We want to sell a corded robotic pool cleaner to owners of private pools who are tired of vacuuming by hand. It should scrub and vacuum the floor, climb the walls, work along the waterline and filter the water as it goes. Pools are up to 15 x 7 m and up to 5 m deep, so it has to be IP68 at that depth. It needs to travel at 10 m/min or better, move 18 m3/h through clean filters, and hold at least 2 litres of leaves, sand and dust. Plan on 20,000 a year.

It runs from our existing poolside supply: 29 V, 150 W, two wires, with commands sent as pulses on the same pair. The supply stands 3.5 m back from the water, halfway along the long side. The whole thing with its cable must stay under 12.5 kg. One person lifts it out by hand while it's still full of water, so allow 150 N for that. Without the loose cable it has to store in a space 500 mm long, 480 wide and 340 high. The owner must be able to empty it, and get hair and string out of the pump, without tools. It lives in chlorinated water and sun, and sand gets everywhere.

We're a mid-sized appliance maker with an assembly hall and a test tank. We have presses, moulding machines and a small machine shop here, and regular suppliers for castings, sheet metal, tube, rubber, foam, powder metal, textiles, springs, motors and electronics.

# The design

**Staying on a wall**

The wall settles the layout. A cleaner of about 9 kg without its cable can't hang on tile by friction unless water carries nearly all of its weight and something presses it on. So I need flotation, and a pump whose reaction points into the surface.

I could throw the water out at the rear and let it push the robot along. That saves the drive motors, but gives no force into the wall. I put one propeller upright in the middle instead. It draws from the floor and throws the water out through the top. At 15 m3/h (0.00417 m3/s) through about 2,630 mm2 of open grille, the jet gives 1,000 x 0.00417² / 0.00263 = 6.6 N. Closed-cell foam under the side covers and in the handle trims the flooded robot to an estimated 3.5 N. The rollers then need a friction coefficient of about 0.5. Suction at the nozzles helps, but the tank has to prove this.

Four PVA foam rollers, 85 mm across, do the gripping and scrubbing. A ribbed rubber track on each side hangs 2.5 mm clear of a flat floor and takes over on edges and steps. Driving the two sides separately gives steering.

**One dry box, three wet shafts**

A motor in each roller would remove the gears. But the roller core's bore is at most 55.6 mm wide and the gearmotor is 52 mm across, which leaves 1.8 mm a side for a sealed wall. It also makes five motor shafts to seal instead of three. I put both drive motors, the pump motor and the board in one housing shaped like an upturned T. Three shafts, one cable socket and the motors' six screws pass its walls. Each shaft has two greased 8 x 22 x 7 lip seals rated at 3 bar, against 0.5 bar at 5 m. O-rings seal the end cups, the bottom cover and the motor screws' sleeves. The housing is glass-filled polypropylene, which is stiff and stands pool water.

The drive pinion is 161 mm from each roller axis. A single 2.5:1 pair over that distance needs a wheel of 230 mm, so I use a train of 12, 26, 16, 26 and 30 teeth, module 2. Motor speed of 120 rpm becomes 48 rpm, and π x 0.085 x 48 = 12.8 m/min.

The motor's 1.3 N m gives 3.25 N m at the rollers, or 2.8 after four meshes. Even to pull 30 N straight up, a third of the robot's weight in air, takes only 30 x 0.0425 / 2 = 0.64 N m a side, and on a wall the rollers slip long before that. The rest is reserve for seals, sand and drag. The board limits each motor to 1.65 A, about 3.5 N m at the rollers, and reads a stall from the current.

The idlers are acetal and run wet on 10 mm studs with 0.3 mm of play for sand. The pinion is sintered stainless steel, because its small flat carries the whole torque. Each pair of roller halves turns on a fixed 8 mm axle of 316 stainless, held by a fin in the middle and the side panels at the ends. A quarter of 150 N at the middle of a 200 mm span bends it to 37 MPa.

A small gear under the left pinion turns a crank at 90 rpm. It rocks a soft brush under the belly through about 11° each way, so that the strip between the rollers is wiped too.

**What the supply leaves for the pump**

150 W at 29 V is 5.17 A. Two drives at their rating take 2.6 A, so the pump gets a 2.5 A limit, 5.1 A in all. The 65 mm propeller should take about 0.15 N m at 2,800 rpm, or 44 W, and give an estimated 15 m3/h. Reaching 18 needs (18/15)³ = 1.7 times that power, some 76 W at the shaft. The supply can't give that while both drives work hard.

The cable has 1.5 mm2 cores and a floating jacket. The far corner is 10.3 m from the middle of the long side. With 3.5 m on land and 5 m of depth that makes 18.8 m, so I buy 23 m, with a swivel against twist. A toothed clamp under the bridge takes the pull before the plug.

**Getting the dirt out**

A bag under the belly gives a short water path, but the owner has to turn over a dripping machine. I use two baskets that lift out of the top, one on each side of the pump. Each draws through a slot nozzle that slides from 15.5 down to 5.5 mm above the floor. A silicone flap keeps the dirt in when the pump stops. Lifting the basket's grip unhooks it and then carries it. The basket's back swings open so that both cloths can be hosed.

With both baskets out, pressing two catches under the bridge frees the outlet grille. The duct behind it is 68.1 mm wide at its narrowest, so the propeller can be reached in place, or drawn out once its screw is undone.

**Shells and how they are made**

At 20,000 a year nearly every plastic piece is injection moulded, with walls of mostly 2 to 3 mm, draft, and windows where the mould must reach a barb. ASA goes where the sun falls, ABS into the tub and baskets, clear polycarbonate into the lids. The inlet flaps, drain flaps, sponge seals and filter cloths are die cut. Side floats are steamed bead foam. Motors, seals, socket, swivel and screws are bought.

The tub carries everything. The deck above it forms the basket wells, the bridge and the handle's cheeks. Eight 3.5 mm screws join the two; if the four nearest the handle take the whole 150 N lift, each sees 38 N. The handle is a hollow arch of two cemented halves on two pivots, 75 N apiece.

**Building and servicing it**

The motor unit is closed and leak-tested on the bench. It drops into the tub, the side frames go on and centre the drive shafts, and only then are its feet screwed down. The deck follows with collar, cable, clamp and floats already on it, then grille, end bands, axles, rollers, gears and tracks. Rear basket, handle, peak covers and side panels come next, then the corner caps and the front basket. Under each pair of caps are the two axle screws; with them out, a side panel pulls off and the gears are open.

**Against the brief**

- Storage space: met in length and width. Rollers to folded handle is about 438 mm, the width 430, and the height about 303 to the top of the cable's strain relief, or 335 over the cable's bend above it. Against 340 that isn't sure until a real cable is bent; if it stands higher, the relief must be shortened.
- Mass: met, 11 kg with cable against 12.5; the stronger pump motor and the clutch must fit into the rest.
- Speed: met by calculation, 12.8 m/min.
- Flow of 18 m3/h: missed. I expect about 15; the tank will give the true figure. Before release it needs a stronger pump motor, with a speed that the board can set and a rating well above the 76 + 9 = 85 W that propeller and seals will ask at the shaft. Its heat, its room in the tower and shaft seals for 3,360 rpm have to be worked out.
- Dirt: met. Below its shoulders alone each basket holds about 1.35 litres, 2.7 in all. How fine a dust the cloth stops is to be tested.
- Supply: met with all drives at their rating, 5.1 of 5.17 A. That margin is thin. If both drives reach 1.65 A at once, the sum could touch 5.8 A until the controller slows them; that is to be tested against the supply's cut-out. Before release the board must hold pump and drives together to 5.1 A. The stronger pump takes about 4.1 A of that, so when the drives need more than 0.5 A each, it slows and presses less on a wall. The board reads the commands off the same pair through a divider; how it filters out the motors' noise has to be worked out.
- Cable reach: met, 23 m against 18.8.
- IP68 at 5 m: to be tested; the shaft seals are rated at six times the pressure.
- Chlorine, sun and sand: not shown. Chlorine ages acetal and nylon, so gears and propeller need a long run in dosed, sandy water. Sun ages polycarbonate, so the lids need a weathering test. The grip springs are still 304 stainless and must become 316.
- 150 N lift: met by calculation at the pivots and deck screws, with a few MPa at most where acetal and ASA bear 40; the cemented handle and the deck's cheeks are to be pull-tested.
- Emptying without tools: met. Clearing the pump: missed for string that winds onto the 11 mm of shaft under the propeller, if fingers can't reach it past the blades. Drawing the propeller takes a screwdriver, so its screw must give way to a fastening for bare hands. Nothing yet stops the pump with the grille off; it needs an interlock.
- Walls and waterline: to be tested. At the surface weight comes back as the body leaves the water, and after a few newtons the rollers slip, so how high it scrubs is open. At 18 m3/h the jet's 9.5 N will help; if it still stops short, foam must move to the end that stays under. Air trapped in lids and roller cores changes the trim until the robot has tilted and turned, so the floats' final size waits for the tank.

Two more weak spots remain. The pump motor is rated at 0.18 N m and propeller and seals ask about 0.175. And a stone wedged hard in the brush could let the left motor push 1.65 x 16/12 / 0.006 = 370 N through the crank, far more than the brush's acetal fork can bear. The current limit doesn't protect it, nor do the soft fingers once the stone sits between bar and tub. The crank must get a clutch that slips before the fork breaks. The model doesn't have the changes named here yet: it still has the weaker pump motor, no joint current limit for pump and drives, no clutch on the crank, a propeller held by a screw, no interlock for the grille, and grip springs of 304.

design.py (build123d, millimetres) builds the pieces and their assembly, and ends with product, the parts list, where each made piece names the folder of its shop programs. Its other words: bodies: what moves as one, the first standing still; joins: how the copies of a body hold; joints: a tree, each at 0 in the pose drawn; after: joints that move first; holds_by: the pair that keeps a setting, or hand, or load; lifts_off: kept on by its weight, or free to be pulled out; flexible: thin and springy; stops: copies that meet at the end of a range; loops: pins that close a linkage; couples: gears, screws, belts and cables; rolls: how it runs on the floor; springs: their two ends; cables: drawn only; order: each copy with the way it comes from, and how far; show: about six seconds of the product at work; comes_out: pulls right out; along: threaded on before the wire is fixed; limbs: a latch, tab or flap that bends as part of its piece; carries: the load of its use; yearly: how many are made in a year; spec: the ratings, loads, sizes and flows of such a product; turn: leaves its place by turning; drives: what moves each axis. Part 1 of 3:

FILE: design.py
"""Robotic pool cleaner: two tracks, four foam rollers, a sealed motor unit and two top-loading filter baskets.

x runs along the rollers, y along the travel with the front at -y, z up. "Forward" is a distance toward the front.
Heights count from the underside of the tracks; right and left are as seen from the front.
Side pieces are drawn for the right side and end pieces for the front; the others are the same, turned about z.
"""

import math
from functools import cache

from build123d import *


ALONG_X, ALONG_Y, ALONG_Z = Plane.YZ, Plane.XZ, Plane.XY  # sketched in (y, z), (x, z), (x, y); ALONG_Y counts forward
ADD, CUT, KEEP = Mode.ADD, Mode.SUBTRACT, Mode.INTERSECT
wall, seam = 2.5, 0.3
corner_r, root_r = wall / 2, 0.8  # inside corners between walls, and the roots of ribs
shut_off = 3.2  # degrees by which an edge leans where the mould's halves shut on each other
pilot_d, clear_d, boss_d = 2.7, 3.9, 7.5  # for 3.5 mm thread-forming screws
lid_pilot_d = 3  # wider in polycarbonate, which cracks under a lasting hoop stress

# Rollers and tracks
roller_y, roller_z, roller_d = 155.5, 40, 85
ride = roller_d / 2 - roller_z  # the robot stands on its foam rollers, with the tracks this far off the floor
sleeve_x, sleeve_bore = (4.5, 143), 58.8
core_x, core_hub_af, core_corner, core_flange_d = (4, 162), 60, 19, 73
core_vent_r = 22  # the core floods through three holes, which reach out to its wall and so let all the air go
fin_half = 3  # the boss between the roller halves; with the side panel it leaves each 1.5 of end play
wheel_x, drum_d, wheel_flange_d, wheel_hex, hex_land = (172, 194), 67, 76, 13, 7
inner_flange_x, inner_flange_d = (174.4, 175.6), 71  # keeps the track off the gears
track_x, track_thick, track_ribs, rib_d = (176, 191), 3, 58, 4
track_bite = 1.4  # the track is drawn as moulded, this far into drums and guides; fitted, it is stretched by 1 %
track_lugs, lug_wide, lug_long, lug_high = 42, 5, 7.5, 2.5  # inside the track
wheel_slots, slot_wide = 11, 9.5  # the lugs run in these
guide_y, guide_d, guide_flange_d, guide_stud_d = 51, 24, 29, 8
guide_z = roller_z - drum_d / 2 + guide_d / 2
axle_d, axle_half, axle_tap = 8, 203, 13
running = 0.3  # play of the wet plain bearings, wide enough for sand

# Gear train of one side
module, gear_x, gear_wide, stud_d = 2, 164, 8, 10
pinion_teeth, large_teeth, small_teeth, roller_teeth = 12, 26, 16, 30
drive_z, inner_rise, outer_rise = 82, 14, 11
pinion_hub_d, pinion_hub = 14, 14
crank_throw, crank_d, crank_shaft_d = 6, 6, 18.5
track_posts = [(-72, 77), (72, 77)]  # beside the upper run

# Side skin, by height: x in the middle, its fall 100 fore and aft, and how much the ends curl in
side_rows = [(-12, 198.5, 0, 0), (20, 198.7, 0, 0), (45, 199.3, 1, 0), (75, 200, 3, 1), (90, 200.5, 5.5, 1), (105, 202, 8, 1), (118, 206, 9, 1),
             (130, 210.5, 9, 1), (145, 213.7, 9, 1), (170, 215, 9, 1), (195, 215, 9, 1), (230, 213.5, 9, 1), (288, 208, 9, 1)]
curl_from, panel_bottom, seam_z, seam_dip, fender_in = 110, 17, 196, 3, 154
# Wheel bulge: (forward, z) round its top, its shoulder, its foot and where its roof ends
fender_x = (207, 200, 195.5, 150)
fender_rings = [
    [(175, 77), (156, 83), (136, 88), (118, 90), (102, 88), (88, 80), (82, 68), (87, 53), (107, 36), (130, 23), (154, 14), (170, 24), (178, 45), (179, 64)],
    [(178, 85), (159, 92), (138, 96), (118, 98), (98, 96), (81, 86), (74, 68), (80, 48), (102, 29), (127, 15), (153, 10), (174, 20), (182, 44), (183, 66)],
    [(179, 86), (160, 93), (139, 98), (117, 102), (93, 102), (70, 91), (61, 68), (69, 42), (96, 22), (125, 12), (153, 9), (175, 19), (183, 44), (184, 66)],
    [(180, 88), (161, 95), (140, 101), (117, 106), (91, 106), (66, 94), (56, 68), (65, 39), (93, 18), (124, 9), (153, 7), (177, 17), (185, 44), (186, 66)]]
fender_mouth = [(172, 76), (175, 60), (174, 45), (167, 28), (155, 16), (161, 12), (161, -5), (200, -5), (200, 76)]
cap_back = [(174, 75.5), (155, 82), (136, 86.5), (118, 88.5), (103, 86.5), (89, 79), (83, 68), (88, 54), (108, 37), (131, 24), (154, 15)]
cap_nose = [(154, 15), (169, 28), (177, 45), (178, 61), (174, 75.5)]
cap_top, cap_crown, cap_dome, cap_skirt, cap_flare = 213.5, (132, 56), 300, 196, 0.7
cap_hooks = [(93, 69, -1), (170, 56, 1), (162, 32, 1)]  # forward, z, the way that the barb points
catch_x = 199
peak_x = (212, 176)
peak_edges = ([(114, 178), (101, 195), (78, 221), (55, 240), (28, 257), (0, 263)], [(128, 178), (116, 195), (93, 221), (63, 246), (30, 263), (0, 269)])
peak_notch_z, peak_lip_x = 235, (186, 179.5)
peak_screws, peak_tab_x = [(-70, 185), (70, 185)], 201
peak_shelf = (208.8, 6.5)  # x and half width of the root that carries each tab
panel_hooks, hook_root_x, panel_stop_x = [(-38, 172), (38, 172)], 195, 184

# End band: its face leans back from its chin; (x, z, slope of the return) round its outer edge, (x, z) round the lid
chin_forward, chin_z, face_lean, band_return, sill_return = 183, 91, 0.445, 14, 8
band_edge = [(206, 215, 0.2), (205, 196, 0.22), (203, 180, 0.25), (201, 162, 0.25), (198, 146, 0.25), (191, 129, 0.25), (181, 115, 0.22), (170, 104, 0.15),
             (158, 98.5, 0.08), (140, 95, 0.04), (108, 92.5, 0.04), (60, 91.5, 0.04), (0, 91, 0.04)]
lid_edge = [(178.5, 270), (178.5, 230), (178.5, 196), (177, 180), (173.5, 163), (167, 151.5), (157, 144.5), (143, 141), (115, 139), (60, 137.5), (0, 137)]
band_screws = [(-105, -141), (105, -141)]

# Deck: wells, cheeks and bridge
ledge_z, cheek_x, well_x, well_forward, bridge_half, bridge_flange = 137, 180.7, 130.9, 133.5, 54.3, 18
crown_z, crown_fall, edge_z, edge_fall = 264, 17.8, 255, 15.8  # falls are 100 from the middle
flange_step, flange_half, upright_wide = 8, 56.8, 8  # below its step the bridge's flange reaches out to the basket's back
chamber_rows = [(190, 181), (0, 280)]  # x, and the height at which the chamber is as wide as the flanges
cheek_step = [(56.9, 135), (56.8, 184.5), (55, 186.5), (55, 207), (103, 194), (115, 166), (116, 135)]  # forward, z
duct_d, duct_z, grille_bars, grille_ring_d = 68, 212, 16, 38
grille_d, grille_z, grille_catch_z, grille_turn = 73, 255, 243, 45  # its seat and its two catches
vent_z, vent_half = 248, 2.5  # two windows in the duct, under the grille's seat
gate_flat = 0.6  # on the grille's rim; it keeps the gate's mark off the seat
relief_x, relief_lean, relief_neck_d, cable_d = -66, 13, 17, 10
clamp_x, clamp_z, clamp_span, clamp_pitch = -112, 210, 13, 8
clamp_tap, collar_tap = 12, 31  # how far the screws' holes under the bridge run straight
cheek_z, float_x, float_wing_z, float_belly = 164, 131.2, 177, (116, 50, 200)  # the belly's x, half width and top
float_lobe = [(96, float_wing_z - 1), (95.7, 195), (75, 218), (56, 232)]  # under the peak: forward, z
deck_screws = [(x, y) for x in (-145, 145) for y in (-70, 70)]

# Handle, upright, from its pivot: outer (x, height), inner (x, height), half width, shift of the room along the bar
pivot_z, pivot_d, handle_end, handle_folded = 247, 16, 24.3, 99.4
handle_rows = [(175, -60, 150, -60, 21.5, 0), (175, 0, 150, 0, 23.5, 0), (175, 40, 150, 40, 25, 0),
               (175, 90, 149, 90, 27, 0), (174.5, 135, 146, 133, 29, 0), (172.5, 170, 141, 160, 30.5, 0), (165, 199, 130, 176, 31, 0), (149, 221, 116, 181, 31, 0),
               (125, 233, 100, 184, 31, 0), (98, 238, 85, 186, 31, 0), (72, 239, 70, 186, 30.5, 0.3), (62, 238.5, 62, 189, 28, 1), (55, 237, 55, 198, 21, 0.8),
               (48, 236.5, 48, 200, 19.5, 0), (40, 236.5, 40, 200, 19.5, 0)]
cover_from, cover_seat_x, cover_screws = 108, 137, [(-16, 219), (16, 219)]
handle_vent_d, handle_vent_z = 5, (231, 240)  # in the joint, half under each cover's end; the air leaves here as the arch floods
handle_float_d, handle_float_x, handle_float_z, handle_dowel = 40, (74, 116), 212, (166, 70)

# Basket, as it sits in the front well
basket_back, basket_seam, basket_wall, basket_z, basket_half = 57, 77, 2, 26, 128
shoulder_z, block_half, block_z = 145, 125.6, 52
basket_outline = [(basket_half, 8, 0), (basket_half, shoulder_z, 3), (169, shoulder_z, 31), (173.4, 188, 60), (173.4, 265, 0)]
back_outline = [(block_half, 8, 0), (block_half, block_z, 0), (basket_half, block_z, 0), *basket_outline[1:]]
basket_hinge, cheek_back = (90.2, 29.5), 85.5  # forward, z
knee, brow, strip_z = (96, 61), (131.3, 145.6), 42
front_columns, front_rows = [(3, 60.5), (66, 118)], [(4, 36), (42, 74)]  # rows run up the sloping face
back_windows = [(3.5, 57.5, 62, 121, 121), (3.5, 57.5, 127, 175, 175), (43, 57.5, 180, 189.5, 189.5), (64.5, 112, 62, 121, 121), (64.5, 112, 127, 175, 175), (64.5, 112, 180, 214, 199),
                (118, 140, 152, 175, 175), (118, 140, 180, 197, 189)]  # x from and to, bottom, top at both ends
back_ribs, back_rib_deep, back_rib_z = [(0, 184), (61, 218), (-61, 218)], 15, 56  # x and top
back_catch_x, back_catch_z, back_groove = 20, 230, (162, 171, 196)
pocket_half, pocket_z, pocket_deep = 32, (185, 213), 18
latch_screws, lid_screws, latch_forward = [(-65, 229), (65, 229)], [(x, 153.5) for x in (-135, -45, 45, 135)], 59.2
# Lid's dome, by forward: z in the middle, 100 out and 175 out
dome_rows = [(25, 263, 248, 212), (40, 259.5, 244, 209.5), (55, 255, 239, 206.5), (70, 248, 231, 203.5), (85, 239, 221.5, 200.5), (100, 227.5, 211.5, 197),
             (115, 214, 201.5, 193.5), (130, 198, 191, 189), (145, 181, 179.5, 184), (160, 163, 167, 179), (175, 145, 154, 174), (190, 127, 141, 169)]
lid_back, lid_skirt, recess_back = 55, 9, 69.5
lid_rib, lid_rib_half = (10.3, 12.8), 130.5  # behind the lid's face
recess = [(46.5, 195, 5), (64, 262, 0)]
grip_outline, grip_window, grip_deep, grip_proud = [(54, -76.7, 4), (44, -124, 6)], [(39, -95, 5), (34, -117, 6)], 4, 2
grip_pivot, trunnion_d, hook_x, hook_z, hook_tip, hook_play, grip_lift = (-79, 230), 4, 43, 214, 50, 0.7, 24
trunnion_x = hook_x + 0.6  # their ends
spring_forward, spring_z = 67.5, (217.4, 232)
inlet_x, inlet_forward, flap_z, flap_pegs = (-117, 11), (70, 88), 38, [(x, -64) for x in (-105, -53, -1)]
basket_tilt, swing_forward = 21, 97

# Chassis, side frames and what hangs below
chassis_wall, floor_z, rim_z = 3, 20, 122.5
tub_rows = [(floor_z, 134.6, 104), (60, 135.3, 105), (rim_z, 136.4, 134)]
frame_x, frame_screws = 160, [(-88, 100), (88, 100), (-27, 32), (27, 32)]
brush_z, brush_half, lever_x, brush_screws = 22, 126, 153, [(x, 0) for x in (-96, -32, 32, 96)]
nozzle_travel, nozzle_top, sponge = 10, 35.5, 5
neck_slot = [(-16, 130, 0), (-14.6, drive_z - 14.6, 14), (14.6, drive_z - 14.6, 14), (16, 130, 0)]  # lets the motor unit down into the tub
drain_screws, drain_slots = [(70, -48), (112, -48)], [(x, -64) for x in (72, 91, 110)]

# Motor unit
motor_d, pump_d, motor_pilot_d, motor_screws, shaft_d, shaft_flat = 52, 57, 17, [(-20, 0), (20, 0)], 8, 3
limiter_d, limiter_long, limiter_head, limiter_cord = 6, 5, 1.5, 1.5  # steel sleeves take the pull of the motors' screws
ring_seat, ring_lead, lead_angle = 3.2, 1.4, 18  # the depth of a sleeve's O-ring seat, and its lead-in to ISO 3601-2, which opens wider than the ring
seal_d, seal_long, seal_mouth_d, cord = 22, 7, 22.8, 2.5  # lip seals 8 x 22 x 7, in the sizes of DIN 3760, and O-ring cord
cup_pilot = 5  # a cup's seal seat is this much deeper, for the side frame's spigot
barrel_d, barrel_half, bell_d, bell_z, tower_d, tower_top = 76, 62, 104.5, 36, 69, 183
cup_wide, cup_end, cup_screws = 62, 124, [(y, z) for y in (-45, 45) for z in (-30, 30)]
cup_spigot_d, cover_spigot_d = 69, 96
bell_screws = [(x, y) for x in (-32, 32) for y in (-49.5, 49.5)]
foot_screws = [(x, y) for x in (-42, 42) for y in (-47, 47)]
socket_d, socket_pitch, socket_x, socket_z, socket_face_d, socket_cord, socket_plug_long = 16, 1.5, -46, 141, 29, 2, 52  # a panel socket M16 x 1.5
board_d, board_z, board_thick, board_holes = 88, 44.5, 1.6, [(-27, -27), (27, -27), (27, 27), (-27, 27)]
plugs = {"supply": (-12, -32), "pump": (6, -32), "right": (24, 12), "left": (-24, 12)}  # first pin of each JST socket
plug_pitch = {"supply": 3.96, "pump": 3.96, "right": 2.5, "left": 2.5}
prop_d, prop_z, prop_hub, prop_blades = 65, 208, 20, 3
blade_z, blade_edge, blade_pitch = 14, 0.9, (18, 56)  # the blades' middle on the hub, their edges' thickness, and their pitch at the leading and the trailing edge
collar_z, collar_d, collar_screws, collar_nub = 186, 85, [(46, 0), (0, 46), (-46, 0), (0, -46)], 6
tower_ribs = [(-20, 176), (7, 166), (13, 166)]  # x and top

coil_at, coil_d, coil_layers, coil_ties, tie_wide = (-378, 400), 330, (3, 4, 5, 4, 3), (-78, 27, 155), 5
swivel_at, swivel_d, swivel_long = (-105, 262), 32, 32
plug_at, plug_d, plug_long = (-360, 350), 30, 70


def slope(degrees):
    return math.tan(math.radians(degrees))


def polar(radius, degrees, centre=(0, 0)):
    return (centre[0] + radius * math.cos(math.radians(degrees)), centre[1] + radius * math.sin(math.radians(degrees)))


def bearing(a, b):
    return math.degrees(math.atan2(b[1] - a[1], b[0] - a[0]))


def apart(a, b):
    """Centre distance of two gears."""
    return module * (a + b) / 2


pinion_at, roller_at = (0, drive_z), (roller_y, roller_z)
inner_at = polar(apart(pinion_teeth, large_teeth), inner_rise, pinion_at)
outer_at = polar(apart(roller_teeth, large_teeth), 180 - outer_rise, roller_at)
small_at = polar(apart(small_teeth, large_teeth), bearing(inner_at, outer_at) - math.degrees(math.acos(math.dist(inner_at, outer_at) / 2 / apart(small_teeth, large_teeth))), inner_at)
crank_at = (0, drive_z - apart(pinion_teeth, small_teeth))
studs = [(way * y, z) for y, z in (inner_at, small_at, outer_at) for way in (1, -1)]
axles = [(-roller_y, roller_z), (roller_y, roller_z)]
guides = [(-guide_y, guide_z), (guide_y, guide_z)]


# ---------------------------------------------------------------- sketches

def both(half):
    """An outline from its right half."""
    return [*half, *((-p[0], *p[1:]) for p in reversed(half) if p[0])]


def oblong(u0, u1, v0, v1, radius=0):
    return [(u0, v0, radius), (u1, v0, radius), (u1, v1, radius), (u0, v1, radius)]


def regular(flats, sides, radius=0):
    return [(*polar(flats / 2 / math.cos(math.pi / sides), 360 * (k + 0.5) / sides), radius) for k in range(sides)]


def ahead(points):
    """(forward, z) as (y, z)."""
    return [(-p[0], *p[1:]) for p in points]


def cornered(corners, grow=0):
    """A polygon (u, v, corner radius), grown outward."""
    points = [Vector(c[0], c[1]) for c in corners]
    if sum(a.cross(b).Z for a, b in zip(points, points[1:] + points[:1])) < 0:
        return cornered(corners[::-1], grow)
    ends, edges = [], []
    for k, point in enumerate(points):
        a, b = (point - points[k - 1]).normalized(), (points[(k + 1) % len(points)] - point).normalized()
        point += Vector(a.Y + b.Y, -a.X - b.X) * (grow / (1 + a.dot(b)))
        turn = math.atan2(a.cross(b).Z, a.dot(b))
        radius = max(corners[k][2] + grow * math.copysign(1, turn), 0.2) if len(corners[k]) > 2 and corners[k][2] else 0
        reach = radius * math.tan(abs(turn) / 2)
        ends.append((point - a * reach, point + (b - a).normalized() * (radius / math.cos(turn / 2) - radius) if radius else None, point + b * reach))
    for k, (start, middle, end) in enumerate(ends):
        edges.append(Edge.make_line(ends[k - 1][2], start))
        if middle is not None:
            edges.append(Edge.make_three_point_arc(start, middle, end))
    return Face(Wire(edges))


def curve(points, like=None, closed=False):
    """A spline; those that are lofted together are spaced like one pattern."""
    like = [p[:2] for p in like or points]
    run = [0.0]
    for a, b in zip(like, like[1:] + like[:1] * closed):
        run.append(run[-1] + math.dist(a, b))
    return Edge.make_spline([Vector(*p) for p in points], periodic=closed, parameters=run)


def closed_by(edge, *corners):
    """The face between an open curve and straight lines through corners."""
    way = [edge @ 1, *(Vector(*c) for c in corners), edge @ 0]
    return Face(Wire([edge, *(Edge.make_line(a, b) for a, b in zip(way, way[1:]))]))


def grown(points, by, closed=False):
    """Points of a curve moved to the right of its run; by is one size, or one for each point."""
    out, count = [], len(points)
    for k, p in enumerate(points):
        a, b = (points[k - 1], points[(k + 1) % count]) if closed else (points[max(k - 1, 0)], points[min(k + 1, count - 1)])
        way = sum(((Vector(*n[:2]) - Vector(*m[:2])).normalized() for m, n in ((a, p), (p, b)) if m is not n), Vector()).normalized()
        step = by[k] if isinstance(by, list) else by
        out.append((p[0] + way.Y * step, p[1] - way.X * step))
    return out


def eased(rows, at):
    """The row at a value of the first column, on curves that never overshoot."""
    k = max([0] + [i for i in range(len(rows) - 1) if rows[i][0] <= at])
    rate = lambda i, c: (rows[i + 1][c] - rows[i][c]) / (rows[i + 1][0] - rows[i][0])
    blend = lambda p, q: 2 * p * q / (p + q) if p * q > 0 else 0
    lean = lambda i, c: blend(rate(max(i - 1, 0), c), rate(min(i, len(rows) - 2), c))
    h = rows[k + 1][0] - rows[k][0]
    t = (at - rows[k][0]) / h
    return [(1 + 2 * t) * (1 - t) ** 2 * rows[k][c] + t * (1 - t) ** 2 * h * lean(k, c) + t * t * (3 - 2 * t) * rows[k + 1][c] + t * t * (t - 1) * h * lean(k + 1, c) for c in range(1, len(rows[0]))]


def spur(teeth):
    """Involute teeth of 20 degrees with round roots, thinned for backlash; one tooth points along x."""
    pitch = module * teeth / 2
    base, root, tip = pitch * math.cos(math.radians(20)), pitch - 1.25 * module, pitch + 0.95 * module
    roll = lambda r: math.tan(math.acos(base / r)) - math.acos(base / r)
    half = lambda r: math.degrees((math.pi * module / 2 - 0.2) / 2 / pitch + roll(pitch) - roll(max(r, base)))
    foot, low, edges = root + 0.7, max(base, root + 1.1), []
    for k in range(teeth):
        at = lambda r, way, k=k: polar(r, 360 * k / teeth + way * half(r))
        edges += [Edge.make_line(at(foot, -1), at(low, -1)), Edge.make_three_point_arc(at(low, -1), at((low + tip) / 2, -1), at(tip, -1)), Edge.make_line(at(tip, -1), at(tip, 1)),
                  Edge.make_three_point_arc(at(tip, 1), at((low + tip) / 2, 1), at(low, 1)), Edge.make_line(at(low, 1), at(foot, 1)),
                  Edge.make_three_point_arc(at(foot, 1), polar(root, 360 * (k + 0.5) / teeth), at(foot, -1, k + 1))]
    return Face(Wire(edges))


def flatted(d, grow=0):
    """The section of a motor shaft with its flat."""
    radius, flat = d / 2 + grow, shaft_flat + grow
    reach = math.sqrt(radius ** 2 - flat ** 2)
    return closed_by(Edge.make_three_point_arc((flat, reach), (-radius, 0), (flat, -reach)))


# ---------------------------------------------------------------- features

def pad(plane, corners, start, end, draft=0, grow=0, mode=ADD):
    """An extrusion from start to end that narrows by its draft; corners is one outline or several."""
    if draft < 0:
        return pad(plane, corners, end, start, -draft, grow - abs(end - start) * slope(draft), mode)
    outlines, way = corners if isinstance(corners[0], list) else [corners], math.copysign(1, end - start)
    stand = Plane(plane.offset(start).origin, x_dir=plane.x_dir, z_dir=plane.z_dir * way)
    with BuildPart(mode=Mode.PRIVATE) as upright:
        extrude([cornered([(c[0], c[1] * way, *c[2:]) for c in outline], grow) for outline in outlines], abs(end - start), dir=(0, 0, 1), taper=draft)
    return add(stand * upright.part, mode=mode)


def posts(plane, places, d, start, end, draft=0.5, mode=ADD):
    """Round bosses or holes, d across at start and narrowing toward end."""
    small, way = d / 2 - abs(end - start) * slope(draft), math.copysign(1, end - start)
    stands = [Plane(plane.offset(start).from_local_coords(p), x_dir=plane.x_dir * 4 + plane.y_dir * 3, z_dir=plane.z_dir * way) for p in places]
    return add([Solid.make_cone(d / 2, small, abs(end - start), s) if draft else Solid.make_cylinder(d / 2, abs(end - start), s) for s in stands], mode=mode)


def turned(profile, mode=ADD):
    """A revolve about z of (r, z, corner radius)."""
    return revolve(Plane.XZ * cornered(profile), Axis.Z, mode=mode)


def round_in(radius, where=lambda x, y, z: True):
    """Fillets the sharp inside corners of what is built so far: all, or those whose middles lie at the places given."""
    sides = {}
    for face in faces():
        for edge in face.edges():
            if where(*(middle := edge @ 0.5)):
                sides.setdefault(edge, []).append((face.normal_at(middle), edge % 0.5))
    return fillet([edge for edge, pair in sides.items() if pair[0][0].cross(pair[-1][0]).dot(pair[0][1]) < -0.5], radius)


def footed(d, floor, top, radius):
    """A boss about z with a fillet at its foot."""
    with BuildPart() as boss:
        turned([(0, floor - 0.5), (d / 2 + radius + 0.05, floor - 0.5), (d / 2 + radius + 0.05, floor - 0.02), (d / 2, floor, radius), (d / 2 - (top - floor) * slope(0.5), top), (0, top)])
    return boss.part


def flare(d, land, end):
    """The drafted stretch of a bore about z, from its land out to its end."""
    return Solid.make_cone(d / 2, d / 2 + abs(end - land) * slope(0.8), abs(end - land), Plane((0, 0, land), z_dir=(0, 0, end - land)))


def shaft_hole(d, *levels):
    """A hole for a motor shaft; at each level (z, grow) it opens by so much a side."""
    return loft([ALONG_Z.offset(z) * flatted(d, grow) for z, grow in levels], ruled=True, mode=CUT)


def all_round(outline, count=4, turn=0):
    """Copies of an outline about the axis."""
    return [[(*polar(math.hypot(*c[:2]), turn + 360 * k / count + bearing((0, 0), c)), *c[2:]) for c in outline] for k in range(count)]


def spokes(count, r0, r1, thick, turn=0):
    """Outlines of ribs that radiate from the axis."""
    return all_round(oblong(r0, r1, -thick / 2, thick / 2), count, turn)


# ---------------------------------------------------------------- the skin, from which the shells are cut

def side_x(y, z):
    middle, fall, curl = eased(side_rows, z)
    past = max(abs(y) - curl_from, 0)
    return middle - fall * (y / 100) ** 2 - curl * 1.3 * past ** 2 / (60 + past)


def face_forward(x, z):
    return chin_forward - face_lean * (z - chin_z) - 5.5 * (x / 100) ** 2 - 0.52 * (x / 100) ** 4


@cache
def side_body(inset=0):
    """All that lies within the side's skin."""
    under = lambda y, z: side_x(y, z) - inset * math.hypot(1, side_x(y + 0.5, z) - side_x(y - 0.5, z), side_x(y, z + 0.5) - side_x(y, z - 0.5))
    ys = range(-210, 211, 15)
    with BuildPart() as body:
        loft([ALONG_Z.offset(z) * closed_by(curve([(under(y, z), y) for y in ys], [(0, y) for y in ys]), (50, ys[-1]), (50, ys[0])) for z in range(-12, 289, 12)])
    return body.part


@cache
def fender_body(inset=0):
    """The front wheel's bulge, which blends into the side and runs in over the track as its roof."""
    rings = [grown(ring, -inset, True) for ring in fender_rings]
    xs = [x - inset * share for x, share in zip(fender_x, (1, 0.6, 0.9, 0))]
    rows = [(t, x, *(v for p in ring for v in p)) for t, x, ring in zip((0, 6, 11, 24), xs, rings)]
    levels = [eased(rows, t) for t in range(25)]
    with BuildPart() as body:
        loft([ALONG_X.offset(r[0]) * Face(Wire([curve(ahead(zip(r[1::2], r[2::2])), fender_rings[1], True)])) for r in levels])
    return body.part


@cache
def face_body(back=0):
    """All that lies behind the end's leaning face."""
    plan = curve([(x, back - face_forward(x, 50)) for x in range(-240, 241, 30)])
    with BuildPart() as body:
        extrude(ALONG_Z.offset(50) * closed_by(plan, (240, 60), (-240, 60)), math.hypot(1, face_lean) * 250, dir=(0, face_lean, 1))
    return body.part


def flared(edge, grow):
    """A body along y through a U on the end's face; each point (x, z, slope) spreads rearward by its slope."""
    points = both(edge)
    with BuildPart() as body:
        loft([ALONG_Y.offset(f) * closed_by(curve(grown(points, [-grow - s * (face_forward(x, z) - f) for x, z, s in points]), points), (-230, 290), (230, 290)) for f in (215, 30)], ruled=True)
    return body.part


@cache
def band_body(inset=0):
    return flared(band_edge, -inset)


@cache
def opening_body(grow, draft):
    return flared([(x, z, slope(draft)) for x, z in lid_edge], grow)


@cache
def dome_body(inset=0):
    """All that lies under the lid's dome."""
    with BuildPart() as body:
        sections = []
        for f, middle, half, side in dome_rows:
            rise = [eased(dome_rows, f + 0.5)[k] - eased(dome_rows, f - 0.5)[k] for k in range(3)]
            falls = (0, (side - middle) / 175, (side - half) / 60)
            z = [v - inset * math.hypot(1, r, s) for v, r, s in zip((middle, half, side), rise, falls)]
            xs = both([(210, z[2] + 35 * (side - half) / 60), (175, z[2]), (100, z[1]), (0, z[0])])
            sections.append(ALONG_Y.offset(f) * closed_by(curve(xs, [(x, 0) for x, _ in xs]), (-210, 0), (210, 0)))
        loft(sections)
    return body.part


def bridge_z(x, y):
    crown, edge = crown_z - crown_fall * (x / 100) ** 2, edge_z - edge_fall * (x / 100) ** 2
    return crown + (edge - crown) * (y / 55) ** 2


@cache
def bridge_body(drop=0):
    """All that lies under the bridge's crown."""
    with BuildPart() as body:
        loft([ALONG_X.offset(x) * closed_by(curve([(y, bridge_z(x, y) - drop) for y in (-66, 0, 66)]), (66, 90), (-66, 90)) for x in range(-200, 201, 50)])
    return body.part


@cache
def peak_body(inset=0):
    """The rounded peak, as a body along x."""
    with BuildPart() as body:
        pairs = [both(edge) for edge in peak_edges]
        reach = lambda t: [(a[0] + (b[0] - a[0]) * t, a[1] + (b[1] - a[1]) * t) for a, b in zip(*pairs)]
        loft([ALONG_X.offset(peak_x[0] + (peak_x[1] - peak_x[0]) * t) * closed_by(curve(grown(reach(t), -inset), pairs[0])) for t in (-0.3, 1.5)], ruled=True)
    return body.part


def above_seam(gap):
    """What lies above the line between panel and peak."""
    line = curve([(y, seam_z + gap - seam_dip * dip) for y, dip in both([(150, 0), (120, 0), (88, 0), (45, 0.55), (0, 1)])])
    return ALONG_X.offset(140) * closed_by(line, (-150, 300), (150, 300))


# ---------------------------------------------------------------- outer shells

def panel_outline():
    """The side panel between the two bands."""
    edge = [(face_forward(x + lean * band_return, z) - band_return - 2 * seam - 0.6 * (z < 110), z) for x, z, lean in band_edge[:8]] + [(148.5, 97.5)]
    low = [(168, 80), (168, 55), (140, panel_bottom)]
    front, rear = curve(ahead(edge)), curve(edge[::-1])
    way = [*ahead([edge[-1], *low]), *low[::-1], edge[-1]]
    return Face(Wire([front, *(Edge.make_line(a, b) for a, b in zip(way, way[1:])), rear, Edge.make_line(rear @ 1, front @ 0)]))


def hook_span(forward, z, way, near, far, half):
    """An oblong beside one of the cap's hooks, counted from the hook's face the way that its barb points."""
    return oblong(forward + way * near, forward + way * far, z - half, z + half)


def fore_and_aft(outlines):
    return [*outlines, *(ahead(o) for o in outlines)]


wheel_room = fore_and_aft([oblong(150, 200, 40, 82.6)])
panel_hook = [(hook_root_x + 1, 0.15), (181, 0), (180.5, 0.9), (180.1, 0.9), (177.5, -0.6), (177.5, -1.7), (hook_root_x + 1, -1.9)]  # x, and z from its top; its ramp of 60 degrees lets go at some 40 N


def make_side_panel():
    rear = lambda body: body.mirror(Plane.XZ)
    with BuildPart() as keepers:  # they hold the gears on their studs
        for places, bore in ((studs[:2], stud_d + 0.2), (studs[2:4], stud_d + 1.3), ([crank_at], stud_d + 0.4)):  # the first two set the panel, and with it the axles, to the frame
            posts(ALONG_X, places, bore + 3.8, 210, gear_x + gear_wide + 0.3)
            posts(ALONG_X, places, bore, gear_x + gear_wide, 212, mode=CUT)
        slots = [oblong(y - stud_d / 2 - 0.8, y + stud_d / 2 + 0.8, z - stud_d / 2 - 0.1, z + stud_d / 2 + 0.1, stud_d / 2) for y, z in studs[4:]]
        pad(ALONG_X, slots, 210, gear_x + gear_wide + 0.3, 0.5, 1.9)
        pad(ALONG_X, slots, gear_x + gear_wide, 212, 0.5, mode=CUT)
        pad(ALONG_X, oblong(-5, 5, drive_z + 3.5, drive_z + 5.5), 210, gear_x + gear_wide + 0.3, 0.5)  # keeps the pinion on its shaft
        posts(ALONG_X, axles, 13.5, 210, wheel_x[1] + 0.5)
        for y, z in panel_hooks:  # with the axle screws out, a pull frees the panel from the deck
            pad(ALONG_X, oblong(y - 7.5, y + 7.5, z - 2.1, z + 1), 216, hook_root_x, 0.5)
            pad(ALONG_X, [oblong(y + way * 6.5, y + way * 8.3, z - 5, z + 2) for way in (1, -1)], 216, panel_stop_x, 0.5)
            pad(ALONG_Y, [(x, z + rise) for x, rise in panel_hook], -y - 5, -y + 5)
        pad(ALONG_X, [oblong(y - 6, y + 6, z + 6, z + 7.6) for y, z in guides], 200, wheel_x[1], 1)
        pad(ALONG_X, fore_and_aft([hook_span(*h, 0.1, 1.7, 4) for h in cap_hooks]), catch_x, 206, -0.5)
        add(side_body(1.2) + fender_body(1.2) + rear(fender_body(1.2)), mode=KEEP)
    with BuildPart() as panel:
        extrude(ALONG_X.offset(fender_in) * panel_outline(), 70, dir=(1, 0, 0))
        add(side_body(), mode=KEEP)
        add([fender_body(), rear(fender_body())])
        add(side_body(wall), mode=CUT)
        add([fender_body(wall), rear(fender_body(wall))], mode=CUT)
        pad(ALONG_X, fore_and_aft([fender_mouth]), 140, 220, mode=CUT)
        pad(ALONG_X, oblong(-200, 200, 0, 250), 140, fender_in, mode=CUT)
        pad(ALONG_X, oblong(-200, 200, seam_z - seam, 250), 140, 220, mode=CUT)
        pad(ALONG_X, wheel_room, 150, 193, shut_off, mode=CUT)
        extrude(above_seam(-seam / 2), 90, dir=(1, 0, 0), mode=CUT)
        pad(ALONG_X, both([(76, 10, 0), (57, 25, 8)]), side_x(0, 20) - 0.9, 202, -30, mode=CUT)  # shallow step over the track guides
        pad(ALONG_X, fore_and_aft([hook_span(*h, -3, 0.1, 3.7) for h in cap_hooks]), 203, 210, mode=CUT)
        add(keepers.part)
        round_in(root_r, lambda x, y, z: any(math.dist((y, z), root) < stud_d for root in (*studs[:4], crank_at, pinion_at)))  # the keepers' roots
        round_in(root_r, lambda x, y, z: math.dist((abs(y), z), outer_at) < stud_d / 2 + 1 or 6.5 < math.dist((abs(y), z), roller_at) < 6.9)  # and those in the bulges
        posts(ALONG_X, axles, axle_d + 0.15, wheel_x[1], axle_half, 0.3, CUT)
        posts(ALONG_X, axles, 5.5, axle_half, 210, 0, CUT)
        posts(ALONG_X, axles, 10.2, 210, axle_half + wall, 1, CUT)
    return panel.part


@cache
def cap_body(inset=0):
    """The corner cap's teardrop; its nose flares in over the wheel."""
    def section(x):
        deep = 209.5 - x
        nose = [(f + deep * cap_flare, z - deep * 0.1 * (k < 2)) for k, (f, z) in enumerate(cap_nose)]
        back = [nose[-1], *grown(cap_back, deep * 0.05)[1:-1], nose[0]]
        ring = grown(back + nose[1:-1], [-inset * (1.3 if k in (0, len(back) - 1) else 1) for k in range(len(back) + 3)], True)
        return ALONG_X.offset(x) * Face(Wire([curve(ahead(ring[:len(back)]), cap_back), curve(ahead(ring[len(back) - 1:] + ring[:1]), cap_nose)]))
    with BuildPart() as body:
        loft([section(cap_skirt - inset), section(cap_top + 0.5)], ruled=True)
        add(Solid.make_sphere(cap_dome - inset, Plane((cap_top - cap_dome, -cap_crown[0], cap_crown[1]), x_dir=(-1, 0, 0))), mode=KEEP)
    return body.part


cap_relief = ahead([(70, 100), (200, 100), fender_mouth[-1], *fender_mouth[:6], (161, 0), (70, 0)])  # where the wheel's bulge stands


def nose_notches():
    """They take the feather edges off the top and the bottom of the cap's nose."""
    with BuildPart() as notches:
        for near, far, low, high in ((174, 180, 72, 80), (155.6, 167, 10, 18.5)):
            pad(ALONG_Z, [(190, -150), (fender_x[0] + 0.05, -150), (fender_x[0] + 0.05, -near), (190, -far)], low, high)
    return notches.part


def hook_half(x):
    """Half the width of a cap's hook, which grows toward its root."""
    return 2.8 + (x - catch_x) * slope(shut_off)


def hook_windows():
    """The mould reaches each barb through these."""
    with BuildPart() as windows:
        for hook in cap_hooks:
            loft([ALONG_X.offset(x) * cornered(ahead(hook_span(*hook, -rise * slope(0.8), 3 + rise * slope(shut_off), hook_half(x)))) for x in (catch_x - 0.1, 230) for rise in [x - catch_x + 0.1]], ruled=True)
    return windows.part


def make_corner_cap():
    with BuildPart() as hooks:
        for forward, z, way in cap_hooks:
            loft([ALONG_X.offset(x) * cornered(ahead(hook_span(forward, z, way, -thick, 0, hook_half(x)))) for x, thick in ((catch_x - 2.4, 1.3), (214, 1.6))], ruled=True)
            pad(ALONG_Z, [(catch_x - 0.1, -forward), (catch_x - 0.1, -forward - way * 0.7), (catch_x - 0.6, -forward - way * 0.7), (catch_x - 2.4, -forward)], z - 2.6, z + 2.6)
        add(cap_body(1) + Solid.make_box(14, 120, 100, Plane((192, -190, 0))), mode=KEEP)
    with BuildPart() as cap:
        add(cap_body())
        add(cap_body(2), mode=CUT)
        pad(ALONG_X, cap_relief, fender_x[0] + 0.05, 190, -shut_off, 0.3, CUT)
        pad(ALONG_X, [ahead([(*c[:2], 1) for c in hook_span(*h, 0, 4, 4.8)]) for h in cap_hooks], 207.2, 215, -2, mode=CUT)
        add(hooks.part)
        add([hook_windows(), nose_notches()], mode=CUT)
    return cap.part


def make_corner_cap_mirrored():
    with BuildPart() as cap:
        add(make_corner_cap())
        mirror(about=Plane.XZ, mode=Mode.REPLACE)
    return cap.part


peak_inboard = [(150, 150), (peak_lip_x[1], 150), (peak_lip_x[1], peak_notch_z - 1), (peak_lip_x[0], peak_notch_z + 1), (peak_lip_x[0], 290), (150, 290)]


def over_seam():
    """The room above the peak's lower edge, which is drafted."""
    return Solid.extrude(above_seam(-seam), (90, 0, 90 * slope(0.7)))


def make_peak():
    with BuildPart() as tabs:  # screwed to the deck behind the side panel
        pad(ALONG_X, [oblong(y - 6, y + 6, z - 6, seam_z + 1) for y, z in peak_screws], peak_tab_x, peak_tab_x + wall)
        posts(ALONG_X, peak_screws, clear_d, peak_tab_x, peak_tab_x + wall, 0, CUT)
        posts(ALONG_X, [(0, pivot_z)], 20, 213, 187.7)  # bears on the handle's pivot
        posts(ALONG_X, [(0, pivot_z)], 16.6, 187, 214, mode=CUT)
        add(side_body(1.2), mode=KEEP)
    with BuildPart() as peak:
        add(peak_body())
        add(side_body(), mode=KEEP)
        add(peak_body(wall) & side_body(wall), mode=CUT)
        pad(ALONG_X, [oblong(y - peak_shelf[1], y + peak_shelf[1], seam_z - 4, seam_z + 2.6) for y, _ in peak_screws], peak_shelf[0], peak_tab_x, shut_off)
        add(over_seam(), mode=KEEP)
        pad(ALONG_Y, peak_inboard, -150, 150, mode=CUT)
        round_in(corner_r, lambda x, y, z: abs(y) < 1)
        add(tabs.part)
        round_in(root_r, lambda x, y, z: math.dist((y, z), (0, pivot_z)) < 11)
    return peak.part


def make_end_band():
    tab_top = rim_z - chassis_wall
    with BuildPart() as tabs:  # screwed under the chassis rim
        pad(ALONG_Y, [oblong(x - 9, x + 9, tab_top - 2.2, tab_top) for x, _ in band_screws], 180, 135, 0.6, 36 * slope(0.6))
        for x in [x + side for x, _ in band_screws for side in (-7, 7)]:
            loft([ALONG_Y.offset(f) * cornered(oblong(x - t, x + t, tab_top - deep, tab_top - 1)) for f, t, deep in ((180, 1.1, 20), (137, 0.7, 3))], ruled=True)
        add(face_body(1.4), mode=KEEP)
        posts(ALONG_Z, band_screws, clear_d, tab_top + 1, tab_top - 3, 0, CUT)
    with BuildPart() as band:
        add(band_body())
        add(face_body(), mode=KEEP)
        add(opening_body(0, -1), mode=CUT)
        add((band_body(wall) & face_body(2.9)) - opening_body(2, 0.5), mode=CUT)
        add([face_body(band_return), face_body(sill_return) & opening_body(4, 0)], mode=CUT)
        pad(ALONG_Z, oblong(-250, 250, -250, 0), seam_z - seam / 2, 300, mode=CUT)
        round_in(corner_r, lambda x, y, z: abs(x) < 1)
        add(tabs.part)
        round_in(root_r, lambda x, y, z: abs(abs(x) - band_screws[1][0]) < 10 and 100 < z < rim_z)
    return band.part


def bridge_span(grow=0, top=285):
    """The bridge's two faces, which lean 2 degrees."""
    return both([(bridge_half + grow + (edge_z - z) * slope(2), z) for z in (100, top)])


def well_section(inset=0):
    return both([(cheek_x - inset, ledge_z - inset / 2, 24), (cheek_x - inset + (290 - ledge_z) * slope(1), 290, 0)])


def chamber_body(top, grow=0):
    """Between the two wells, where the side floats stand; its faces lean out from the lower edges of the bridge's flanges."""
    with BuildPart() as body:
        loft([ALONG_X.offset(x) * cornered(both([(flange_half + grow + (edge - z) * slope(shut_off), z) for z in (100, top)])) for x, edge in both(chamber_rows)], ruled=True)
    return body.part


def along_bridge(section):
    """A bar that follows the bridge's front edge; its section is (forward, drop, corner radius)."""
    with BuildPart() as bar:
        loft([ALONG_X.offset(x) * cornered([(-f, bridge_z(x, 55) - drop, *radius) for f, drop, *radius in section]) for x in range(-150, 151, 50)])
    return [bar.part, bar.part.mirror(Plane.XZ)]


def shoulder(forward, z=shoulder_z, at=basket_seam):
    """The height of the basket's underside, which is drafted away from its seam."""
    return z + abs(forward - at) * slope(1)


curb_forward, curb_end = 138.5, 61.2
# The basket's shoulders rest on two curbs, its lid shuts on the sill, and flange and floats shut against its back. What is left open to the pool is about a tenth of the nozzles' area
curb_top = [(50, shoulder(50) - 0.1), (basket_seam - 5.4, shoulder_z), (basket_seam - 5.3, shoulder_z - 2.1), (basket_seam + 2.3, shoulder_z - 2), (basket_seam + 2.4, shoulder(basket_seam + 2.4)),
            (140, shoulder(140)), (140, 150), (50, 150)]


@cache
def deck_limits(inset=0):
    """The room that the bands and the peaks leave to the deck."""
    outer, inner = peak_edges
    edge = [tuple(b + (a - b) * 0.24 for a, b in zip(p, q)) for p, q in zip(outer, inner)]
    top = curve(grown(both(edge), -inset))
    low = curve(grown(both(edge), -wall - 0.8 - inset))
    with BuildPart() as room:
        extrude(ALONG_X.offset(-220) * closed_by(low, (-175, 135), (-175, 100), (175, 100), (175, 135)), 440, dir=(1, 0, 0))
        add(Solid.extrude(ALONG_X.offset(-220) * closed_by(top), (440, 0, 0)) & Solid.make_box(460, 300, 60, Plane((-230, -150, peak_notch_z + 1.3))))
        front = Solid.make_box(460, 150, 170, Plane((-230, -200, 60))) - face_body(3.3 + inset)
        sill = Solid.make_box(300, 100, 90, Plane((-150, -200, 60))) - face_body(sill_return + 0.5 + inset)
        add([front, front.mirror(Plane.XZ)], mode=CUT)
        add([sill, sill.mirror(Plane.XZ)], mode=CUT)
    return room.part


panel_windows = [oblong(y - 5.3, y + 5.3, z - 2.7, z + 0.1) for y, z in panel_hooks]


def leg_half(z):
    """Half the width of a leg of the grille, which grows toward its root."""
    return 3.9 + (z - grille_catch_z + 4) * slope(shut_off)


def leg_slots():
    """They take the grille's two legs, and run out through the duct's wall under its catches."""
    foot = grille_catch_z - 4.5
    with BuildPart() as slots:
        for turn in (grille_turn, grille_turn + 180):
            loft([ALONG_Z.offset(z) * Rot(0, 0, turn) * cornered(oblong(32 - lean, grille_d / 2 + out, -4.1 - lean, 4.1 + lean))
                  for z, out in ((foot, 0.1), (grille_catch_z + 0.1, 0.36), (272, 0.62)) for lean in [(z - foot) * slope(shut_off)]], ruled=True)
    return slots.part


def vent_slots():
    """They run out through the duct's wall, and let the air under the bridge's crown go as the robot sinks."""
    with BuildPart() as slots:
        for turn in (grille_turn - 90, grille_turn + 90):
            loft([ALONG_Z.offset(z) * Rot(0, 0, turn) * cornered(oblong(32 - lean, grille_d / 2 + out, -vent_half - lean, vent_half + lean))
                  for z, out in ((vent_z, 0.2), (grille_z - wall + 0.1, 0.46), (272, 0.65)) for lean in [(z - vent_z) * slope(shut_off)]], ruled=True)
    return slots.part

def make_deck():
    feet = [*deck_screws, *band_screws, *((x, -y) for x, y in band_screws)]
    clamp_screws = [(clamp_x, -clamp_span), (clamp_x, clamp_span)]
    well = oblong(-well_x, well_x, -well_forward, well_forward, 1)
    with BuildPart() as curb:
        pad(ALONG_Z, [oblong(way * well_x, way * (well_x + wall), -curb_forward, curb_forward) for way in (1, -1)], ledge_z - 1, shoulder_z + 2, 0.6)
        pad(ALONG_X, fore_and_aft([curb_top]), -140, 140, mode=CUT)
    with BuildPart() as steps:
        pad(ALONG_X, fore_and_aft([cheek_step]), -190, 190)
        pad(ALONG_Y, well_section(), -170, 170, grow=1, mode=KEEP)
        pad(ALONG_Y, well_section(1.9), -171, 171, mode=CUT)
        pad(ALONG_Z, oblong(-150, 150, -170, 170), 130, 140, mode=CUT)
        add(chamber_body(cheek_step[1][1] - 0.5), mode=CUT)
    with BuildPart() as wells:
        pad(ALONG_Y, well_section(), -170, 170, grow=wall)
        pad(ALONG_Y, well_section(), -171, 171, mode=CUT)
        pad(ALONG_Z, well, ledge_z - 1, rim_z, 1, wall)
        add(curb.part)
        round_in(corner_r, lambda x, y, z: z < ledge_z - 1 or well_x + 1 < abs(x) < well_x + 3 and z < ledge_z + 1)
        add(steps.part)
        add(deck_limits(), mode=KEEP)
        add([Pos(*foot) * Rot(180, 0, 0) * footed(boss_d, wall - ledge_z, -rim_z, root_r) for foot in feet])
        posts(ALONG_Z, feet, pilot_d, rim_z, ledge_z - 2, 0, CUT)
        pad(ALONG_Z, well, ledge_z, rim_z - 1, 0.5, mode=CUT)
        add(chamber_body(cheek_z), mode=CUT)
    with BuildPart() as below:  # what hangs from the bridge
        posts(ALONG_Z, [(0, 0)], duct_d + 5.6, 270, duct_z)
        posts(ALONG_Z, [(0, 0)], grille_d + 5.4, 270, grille_z - wall)
        pad(ALONG_Z, all_round(oblong(35, grille_d / 2 + 3.1, -7.5, 7.5), 2, grille_turn), 270, grille_catch_z, 0.5)
        posts(ALONG_Z, collar_screws, boss_d + 1, 270, duct_z)
        posts(ALONG_Z, collar_screws, 4.4, duct_z, duct_z + 19, 0.6, CUT)
        posts(ALONG_Z, collar_screws, pilot_d, duct_z, duct_z + collar_tap, 0, CUT)
        for hole in collar_screws:  # beyond the screws' tips the cores taper
            posts(ALONG_Z, [hole], pilot_d, duct_z + collar_tap, bridge_z(*hole) - wall, 1, CUT)
        posts(ALONG_Z, clamp_screws, boss_d + 0.5, 250, clamp_z + 0.5)
        pad(ALONG_Z, [oblong(clamp_x + k * clamp_pitch - 1.2, clamp_x + k * clamp_pitch + 1.2, -reach, reach) for k, reach in ((-1, 8), (0, clamp_span), (1, 8))], 252, clamp_z + 0.5, 0.5)
        posts(ALONG_Z, clamp_screws, pilot_d, clamp_z, clamp_z + clamp_tap, 0, CUT)
        posts(ALONG_Z, clamp_screws, pilot_d, clamp_z + clamp_tap, bridge_z(*clamp_screws[0]) - wall, 1, CUT)
        posts(ALONG_X, [(0, clamp_z - 1)], cable_d, clamp_x - 12, clamp_x + 12, 0, CUT)  # the clamp's two teeth bend the cable in between these three ribs
        for way in (1, -1):  # the side walls run on under the bridge, to take the panels' hooks
            pad(ALONG_Y, [(way * x, z) for x, z in ((cheek_x + 0.4, cheek_z), (cheek_x - 0.1, 215), (cheek_x + 2, 215), (cheek_x + 2, cheek_z))], -59, 59)
        add(bridge_body(1.2), mode=KEEP)
    with BuildPart() as bars:  # keepers for the baskets' hooks, and an upright that guides each basket's back
        for way in (1, -1):
            for x in (-hook_x, hook_x):
                loft([ALONG_Z.offset(z) * cornered(oblong(x - half, x + half, way * near, way * far)) for z, half, near, far in ((hook_z + hook_play, 6, 53.2, 55.7), (242.5, 9, 52.8, 56.1))], ruled=True)
            pad(ALONG_Z, oblong(-upright_wide / 2, upright_wide / 2, way * 53.4, way * (flange_half - 0.15)), edge_z - flange_step - 1.5, ledge_z, 0.5)
    with BuildPart() as bridge:
        pad(ALONG_X, bridge_span(), -cheek_x - 2.2, cheek_x + 2.2)
        add(bridge_body(), mode=KEEP)
        add(along_bridge([(53.5, flange_step), (flange_half - 0.2, flange_step), (flange_half, bridge_flange + 2), (53.5, bridge_flange + 2)]))
        with BuildPart(mode=CUT) as room:
            pad(ALONG_Y, both([(cheek_x + 0.9, 100), (cheek_x - 0.4, 285)]), -70, 70)
            pad(ALONG_X, bridge_span(-wall), -190, 190, mode=KEEP)
            add(bridge_body(wall + 0.2), mode=KEEP)
            fillet(room.edges().filter_by(lambda edge: (edge @ 0.5).Z > 101), corner_r)
        add(along_bridge([(50, flange_step + wall), (54.1, flange_step + wall, 1), (54.3, bridge_flange + 3), (50, bridge_flange + 3)]), mode=CUT)
        add(bridge_body(bridge_flange), mode=CUT)
        add([bars.part, below.part])
        posts(ALONG_Z, [(0, 0)], duct_d + 0.9, duct_z - 1, 272, mode=CUT)  # the outlet, wide enough to take the propeller out
        posts(ALONG_Z, [(0, 0)], grille_d + 0.3, grille_z, 272, -0.5, CUT)
        add(leg_slots(), mode=CUT)
        posts(ALONG_Z, [(relief_x, 0)], relief_neck_d, 240, 270, 0, CUT)
    with BuildPart() as deck:
        add(wells.part)
        add(bridge.part)
        round_in(corner_r, lambda x, y, z: abs(x) > cheek_x + 1 and abs(y) < 1 and z > 200)  # where the bridge meets the cheeks
        for way in (1, -1):
            posts(ALONG_X, peak_screws, boss_d, way * (cheek_x + 2), way * peak_tab_x)
        round_in(corner_r, lambda x, y, z: abs(x) > cheek_x + 3 and math.dist((abs(y), z), peak_screws[1]) < boss_d)
        round_in(root_r, lambda x, y, z: 36 < math.hypot(x, y) < 40 and z > 256)  # the duct's root
        add(vent_slots(), mode=CUT)
        for way in (1, -1):
            posts(ALONG_X, peak_screws, pilot_d, way * peak_tab_x, way * (cheek_x + 3.5), 0, CUT)
            posts(ALONG_X, [(0, pivot_z)], 24, way * (cheek_x + 3), way * (cheek_x + 4.8), 0)
            posts(ALONG_X, [(0, pivot_z)], pivot_d + 0.1, way * 178, way * 190, 0, CUT)
            pad(ALONG_X, panel_windows, way * 175, way * 190, mode=CUT)
    return deck.part


def make_grille():
    """Pressing its two catches under the bridge frees it, and with it the way to the propeller."""
    out = grille_d / 2
    with BuildPart() as leg:
        loft([ALONG_Z.offset(z) * cornered(oblong(near, far, -half, half)) for z, near, far in ((265, out - 1.7, out), (grille_catch_z - 4, out - 1.4, out + 0.25)) for half in [leg_half(z)]], ruled=True)
        pad(ALONG_Y, [(out + r, grille_catch_z + z) for r, z in ((-0.5, -0.1), (0.95, -0.1), (0.95, -0.7), (0.2, -3.5), (-0.5, -3.5))], -3.8, 3.8)
    with BuildPart() as rim:
        posts(ALONG_Z, [(0, 0)], grille_d, grille_z, 266, 1)
        posts(ALONG_Z, [(0, 0)], duct_d + 0.2, grille_z, 266, 1, CUT)
        pad(ALONG_Z, oblong(out - gate_flat, out + 2, -10, 10), grille_z, 266, -1, mode=CUT)
        add([Rot(0, 0, grille_turn + turn) * leg.part for turn in (0, 180)])
    with BuildPart() as grille:
        posts(ALONG_Z, [(0, 0)], grille_ring_d + 2, 266, 250, 0)
        posts(ALONG_Z, [(0, 0)], grille_ring_d - 2, 266, 250, 0, CUT)
        pad(ALONG_Z, spokes(grille_bars, grille_ring_d / 2, out - 1.2, 2, 180 / grille_bars), 266, 250)
        pad(ALONG_Z, spokes(grille_bars // 2, 5, grille_ring_d / 2, 2, 180 / grille_bars), 266, 250)
        posts(ALONG_Z, [(0, 0)], 14, 266, 250, 0)
        add(bridge_body(3), mode=CUT)
        add(rim.part)
        add(bridge_body(), mode=KEEP)
    return grille.part


def make_side_float():
    # Closed-cell foam that straddles the deck's cheek, and shuts the pump's chamber against flange, cheek and baskets
    # With the handle's floats it trims the robot to 3.5 N in water; on a wall the jet's 7 N and the nozzles' suction give the rollers twice that grip
    belly_x, belly_half, belly_top = float_belly
    top = float_lobe[-1][1]
    with BuildPart() as block:
        pad(ALONG_Z, oblong(float_x - 0.6, cheek_x + 1.1, -basket_back - 0.55, basket_back + 0.55, 1), ledge_z - 4, 225, 0.6)
        add(bridge_body(bridge_flange - 0.3), mode=KEEP)
    with BuildPart() as crest:
        pad(ALONG_Z, oblong(float_x + 1, cheek_x - 1, -52, 52, 3), 180, 240, 0.6)
        add(bridge_body(4), mode=KEEP)
    with BuildPart() as foam:
        pad(ALONG_Z, oblong(well_x + wall - 0.4, 216, -135, 135), float_wing_z, rim_z, 0.6)
        pad(ALONG_Z, [oblong(frame_x + 3.5, 215, way * 68, way * 122, 3) for way in (1, -1)], rim_z + 1, 108, 0.6)
        pad(ALONG_X, both(float_lobe), cheek_x, 216)
        for limit in (side_body(wall + 0.2), face_body(band_return + 1), face_body(band_return + 1).mirror(Plane.XZ)):
            add(limit, mode=KEEP)
        pad(ALONG_Y, well_section(), -140, 140, grow=wall - 0.2, mode=CUT)
        add([block.part, crest.part])
        pad(ALONG_Z, oblong(float_x - 0.4, float_x + 5, -curb_end, curb_end), ledge_z - wall + 0.2, shoulder_z, shut_off)  # shuts against the curbs' ends
        pad(ALONG_Z, oblong(belly_x, float_x + 8, -belly_half, belly_half, 3), rim_z, belly_top, 0.6)
        pad(ALONG_Z, oblong(cheek_x - 8, cheek_x + 6, -52, 52), ledge_z - 4, cheek_z - 0.2, 0.6)
        posts(ALONG_Z, deck_screws[2:], boss_d + 1.5, ledge_z, rim_z - 1, 0.6, CUT)
        pad(ALONG_Z, [oblong(175, 220, y - 9, y + 9) for y, _ in panel_hooks], top, panel_hooks[0][1] - 6, 0.6, 0.4, CUT)
        pad(ALONG_Z, [oblong(181, 220, y - 7.5, y + 7.5) for y, _ in peak_screws], top, float_wing_z, 0.6, 0.4, CUT)
        pad(ALONG_Z, oblong(belly_x - 10, 165, -8, 8, 6), top, rim_z + 10, 1, mode=CUT)  # the cable's bend
        with BuildPart():  # a tongue fills the tub's slot over the motor unit's neck
            loft([ALONG_Z.offset(z) * cornered(oblong(well_x + 2.8 + 0.3 * k, 148 - 0.3 * k, -half, half)) for k, (z, half) in enumerate(((rim_z + 1, 16.1), (drive_z + 7, 15.3)))], ruled=True)
            posts(ALONG_X, [pinion_at], seal_d + 6.6, 130, 150, 0, CUT)
    return foam.part


# ---------------------------------------------------------------- handle

@cache
def handle_stations(count=42):
    """Even steps along one arm: outer point, inner point, half width, shift."""
    run, rows = 0, []
    for before, row in zip(handle_rows[:1] + handle_rows, handle_rows):
        run += math.hypot(math.dist(before[:2], row[:2]) * 0.6 + math.dist(before[2:4], row[2:4]) * 0.4, 2.5 * (row[4] - before[4]))
        rows.append((run, *row))
    return [eased(rows, run * k / (count - 1)) for k in range(count)]


def across(station):
    """The plane of a handle section: u from the outer face inward, v forward."""
    outer, inner = Vector(station[0], 0, station[1]), Vector(station[2], 0, station[3])
    way = (inner - outer).normalized()
    return Plane(outer, x_dir=way, z_dir=way.cross(Vector(0, -1, 0))), (inner - outer).length


def past_pivot(inset):
    """What lies beyond the arm's round end."""
    with BuildPart() as waste:
        pad(ALONG_X, oblong(-40, 40, -70, 0), 140, 185)
        revolve(ALONG_Z * cornered([(148.5 + inset, 0), (190, 0), (190, handle_end - inset), (148.5 + inset, handle_end - inset, 16 - inset)]), Axis.X, mode=CUT)
    return waste.part


@cache
def handle_body(inset=0):
    """The front half of the arch's right arm; a room reaches 1 past the joint face."""
    stations, sections = [*handle_stations(), *((x, handle_rows[-1][1], x, *handle_rows[-1][3:]) for x in range(30, -41, -10))], []
    for row in stations:
        plane, deep = across([row[0] + row[5] * inset, row[1], row[2] + row[5] * inset, row[3]])
        wide, lean, low = row[4], slope(1.5), -1 if inset else 0
        near = min(4 + 7 * max(0, min(1, (115 - row[0]) / 55)), wide * 0.6)
        far = 0.85 * min(deep - near, wide)
        outer, inner = (near + lean * (wide - near), wide - near), (deep - far - lean * (wide - far), wide - far)
        poles = [(inset + lean * low, low), (inset + lean * outer[1] / 2, outer[1] / 2), *(polar(near - inset, a, outer) for a in (178.5, 134, 90)),
                 *(polar(far - inset, a, inner) for a in (90, 60, 30, 1.5)), (deep - inset - lean * low, low)]
        sections.append(plane * closed_by(Edge.make_bspline(poles, [0, 0, 0, *range(len(poles) - 2), *[len(poles) - 3] * 3], 3)))
    with BuildPart() as body:
        loft(sections)
        pad(ALONG_X, oblong(-50, 50, 150, 260), 0, -50, mode=CUT)
        add(past_pivot(inset), mode=CUT)
    return body.part


def make_handle_half():
    with BuildPart() as ribs:
        pad(ALONG_Y, [oblong(cover_seat_x - 3.7, cover_seat_x, 210, 235), oblong(cover_seat_x - 9.4, cover_seat_x - 5.7, 210, 238)], 34, 10, 0.5, 0.15)
        pad(ALONG_Y, oblong(94, 96, 175, 242), 34, 1.5, 0.5)
        pad(ALONG_Y, oblong(161, 163.4, -26, 26), 26, 0.1, 0.5)
        posts(ALONG_X, [(0, handle_float_z)], handle_float_d - 1, 60, 120, 0, CUT)
        pad(ALONG_Y, [oblong(x - 1, x + 1, 175, 242) for x in (handle_float_x[0] - 1, handle_float_x[1] + 1)], 34, 8, 0.5)
        add(handle_body(1.2), mode=KEEP)
    with BuildPart() as arm:
        add(handle_body())
        add(handle_body(wall), mode=CUT)
        add(ribs.part)
        round_in(root_r, lambda x, y, z: x > 170 and z < 0)
        round_in(root_r, lambda x, y, z: 70 < x < 100)
        round_in(root_r, lambda x, y, z: 160 < x < 165 and 0 < z < 30)  # the rib that bears on the pivot
        posts(ALONG_X, [(0, 0)], pivot_d + running, 180, 157, 0, CUT)
        posts(ALONG_X, [(0, 115)], 5, 140, 155, 0, CUT)  # drain
        posts(ALONG_Z, [(cover_from, 0)], handle_vent_d, *handle_vent_z, 0, CUT)
        posts(ALONG_X, cover_screws[:1], 12.4, cover_seat_x, 175, -0.5, CUT)
        posts(ALONG_X, cover_screws[:1], pilot_d, 150, cover_seat_x - 10, 0, CUT)
    with BuildPart() as tongue:  # the inner half of the right arm's wall enters the other half's rebate, and is cemented there
        add(handle_body(1.45))
        pad(ALONG_Y, oblong(-10, 200, -70, 260), 0.5, -0.9, mode=KEEP)
        add(handle_body(wall), mode=CUT)
        posts(ALONG_X, [(0, 0)], pivot_d + running, 180, 157, 0, CUT)
        posts(ALONG_X, [(0, 115)], 5, 140, 155, 0, CUT)
        posts(ALONG_Z, [(cover_from, 0)], handle_vent_d, *handle_vent_z, 0, CUT)
    with BuildPart() as rebate:
        add(handle_body(1.35))
        pad(ALONG_Y, oblong(-10, 200, -70, 260), 1, -0.5, mode=KEEP)
    with BuildPart() as half:
        add([arm.part, (arm.part - rebate.part).mirror(Plane.YZ), tongue.part])
        posts(ALONG_Y, [handle_dowel], 7, 24.2, 0)  # a socket and a pin set the halves to each other
        posts(ALONG_Y, [handle_dowel], 3.8, -1, 22, mode=CUT)
        posts(ALONG_Y, ahead([handle_dowel]), 4, 24.2, -4)
        pad(ALONG_Y, oblong(-handle_dowel[0] - 0.9, -handle_dowel[0] + 0.9, handle_dowel[1] - 7, handle_dowel[1] + 7), 23.9, 0.3, 0.6)
    return half.part


@cache
def cover_body(inside, outside, spare=0):
    """A strip that follows the handle's outer face, between two heights over it."""
    sections = []
    for row in [row for row in handle_stations() if row[0] > cover_from - 40]:
        plane, wide = across(row)[0], row[4] - 1.2 + spare
        tilt = 1 / max(abs(plane.x_dir.dot(handle_normal(row))), 0.7)
        crown = Edge.make_three_point_arc((-outside * tilt + 0.9, -wide), (-outside * tilt, 0), (-outside * tilt + 0.9, wide))
        sections.append(plane * closed_by(crown, (-inside * tilt, wide), (-inside * tilt, -wide)))
    with BuildPart() as body:
        loft(sections)
    return body.part
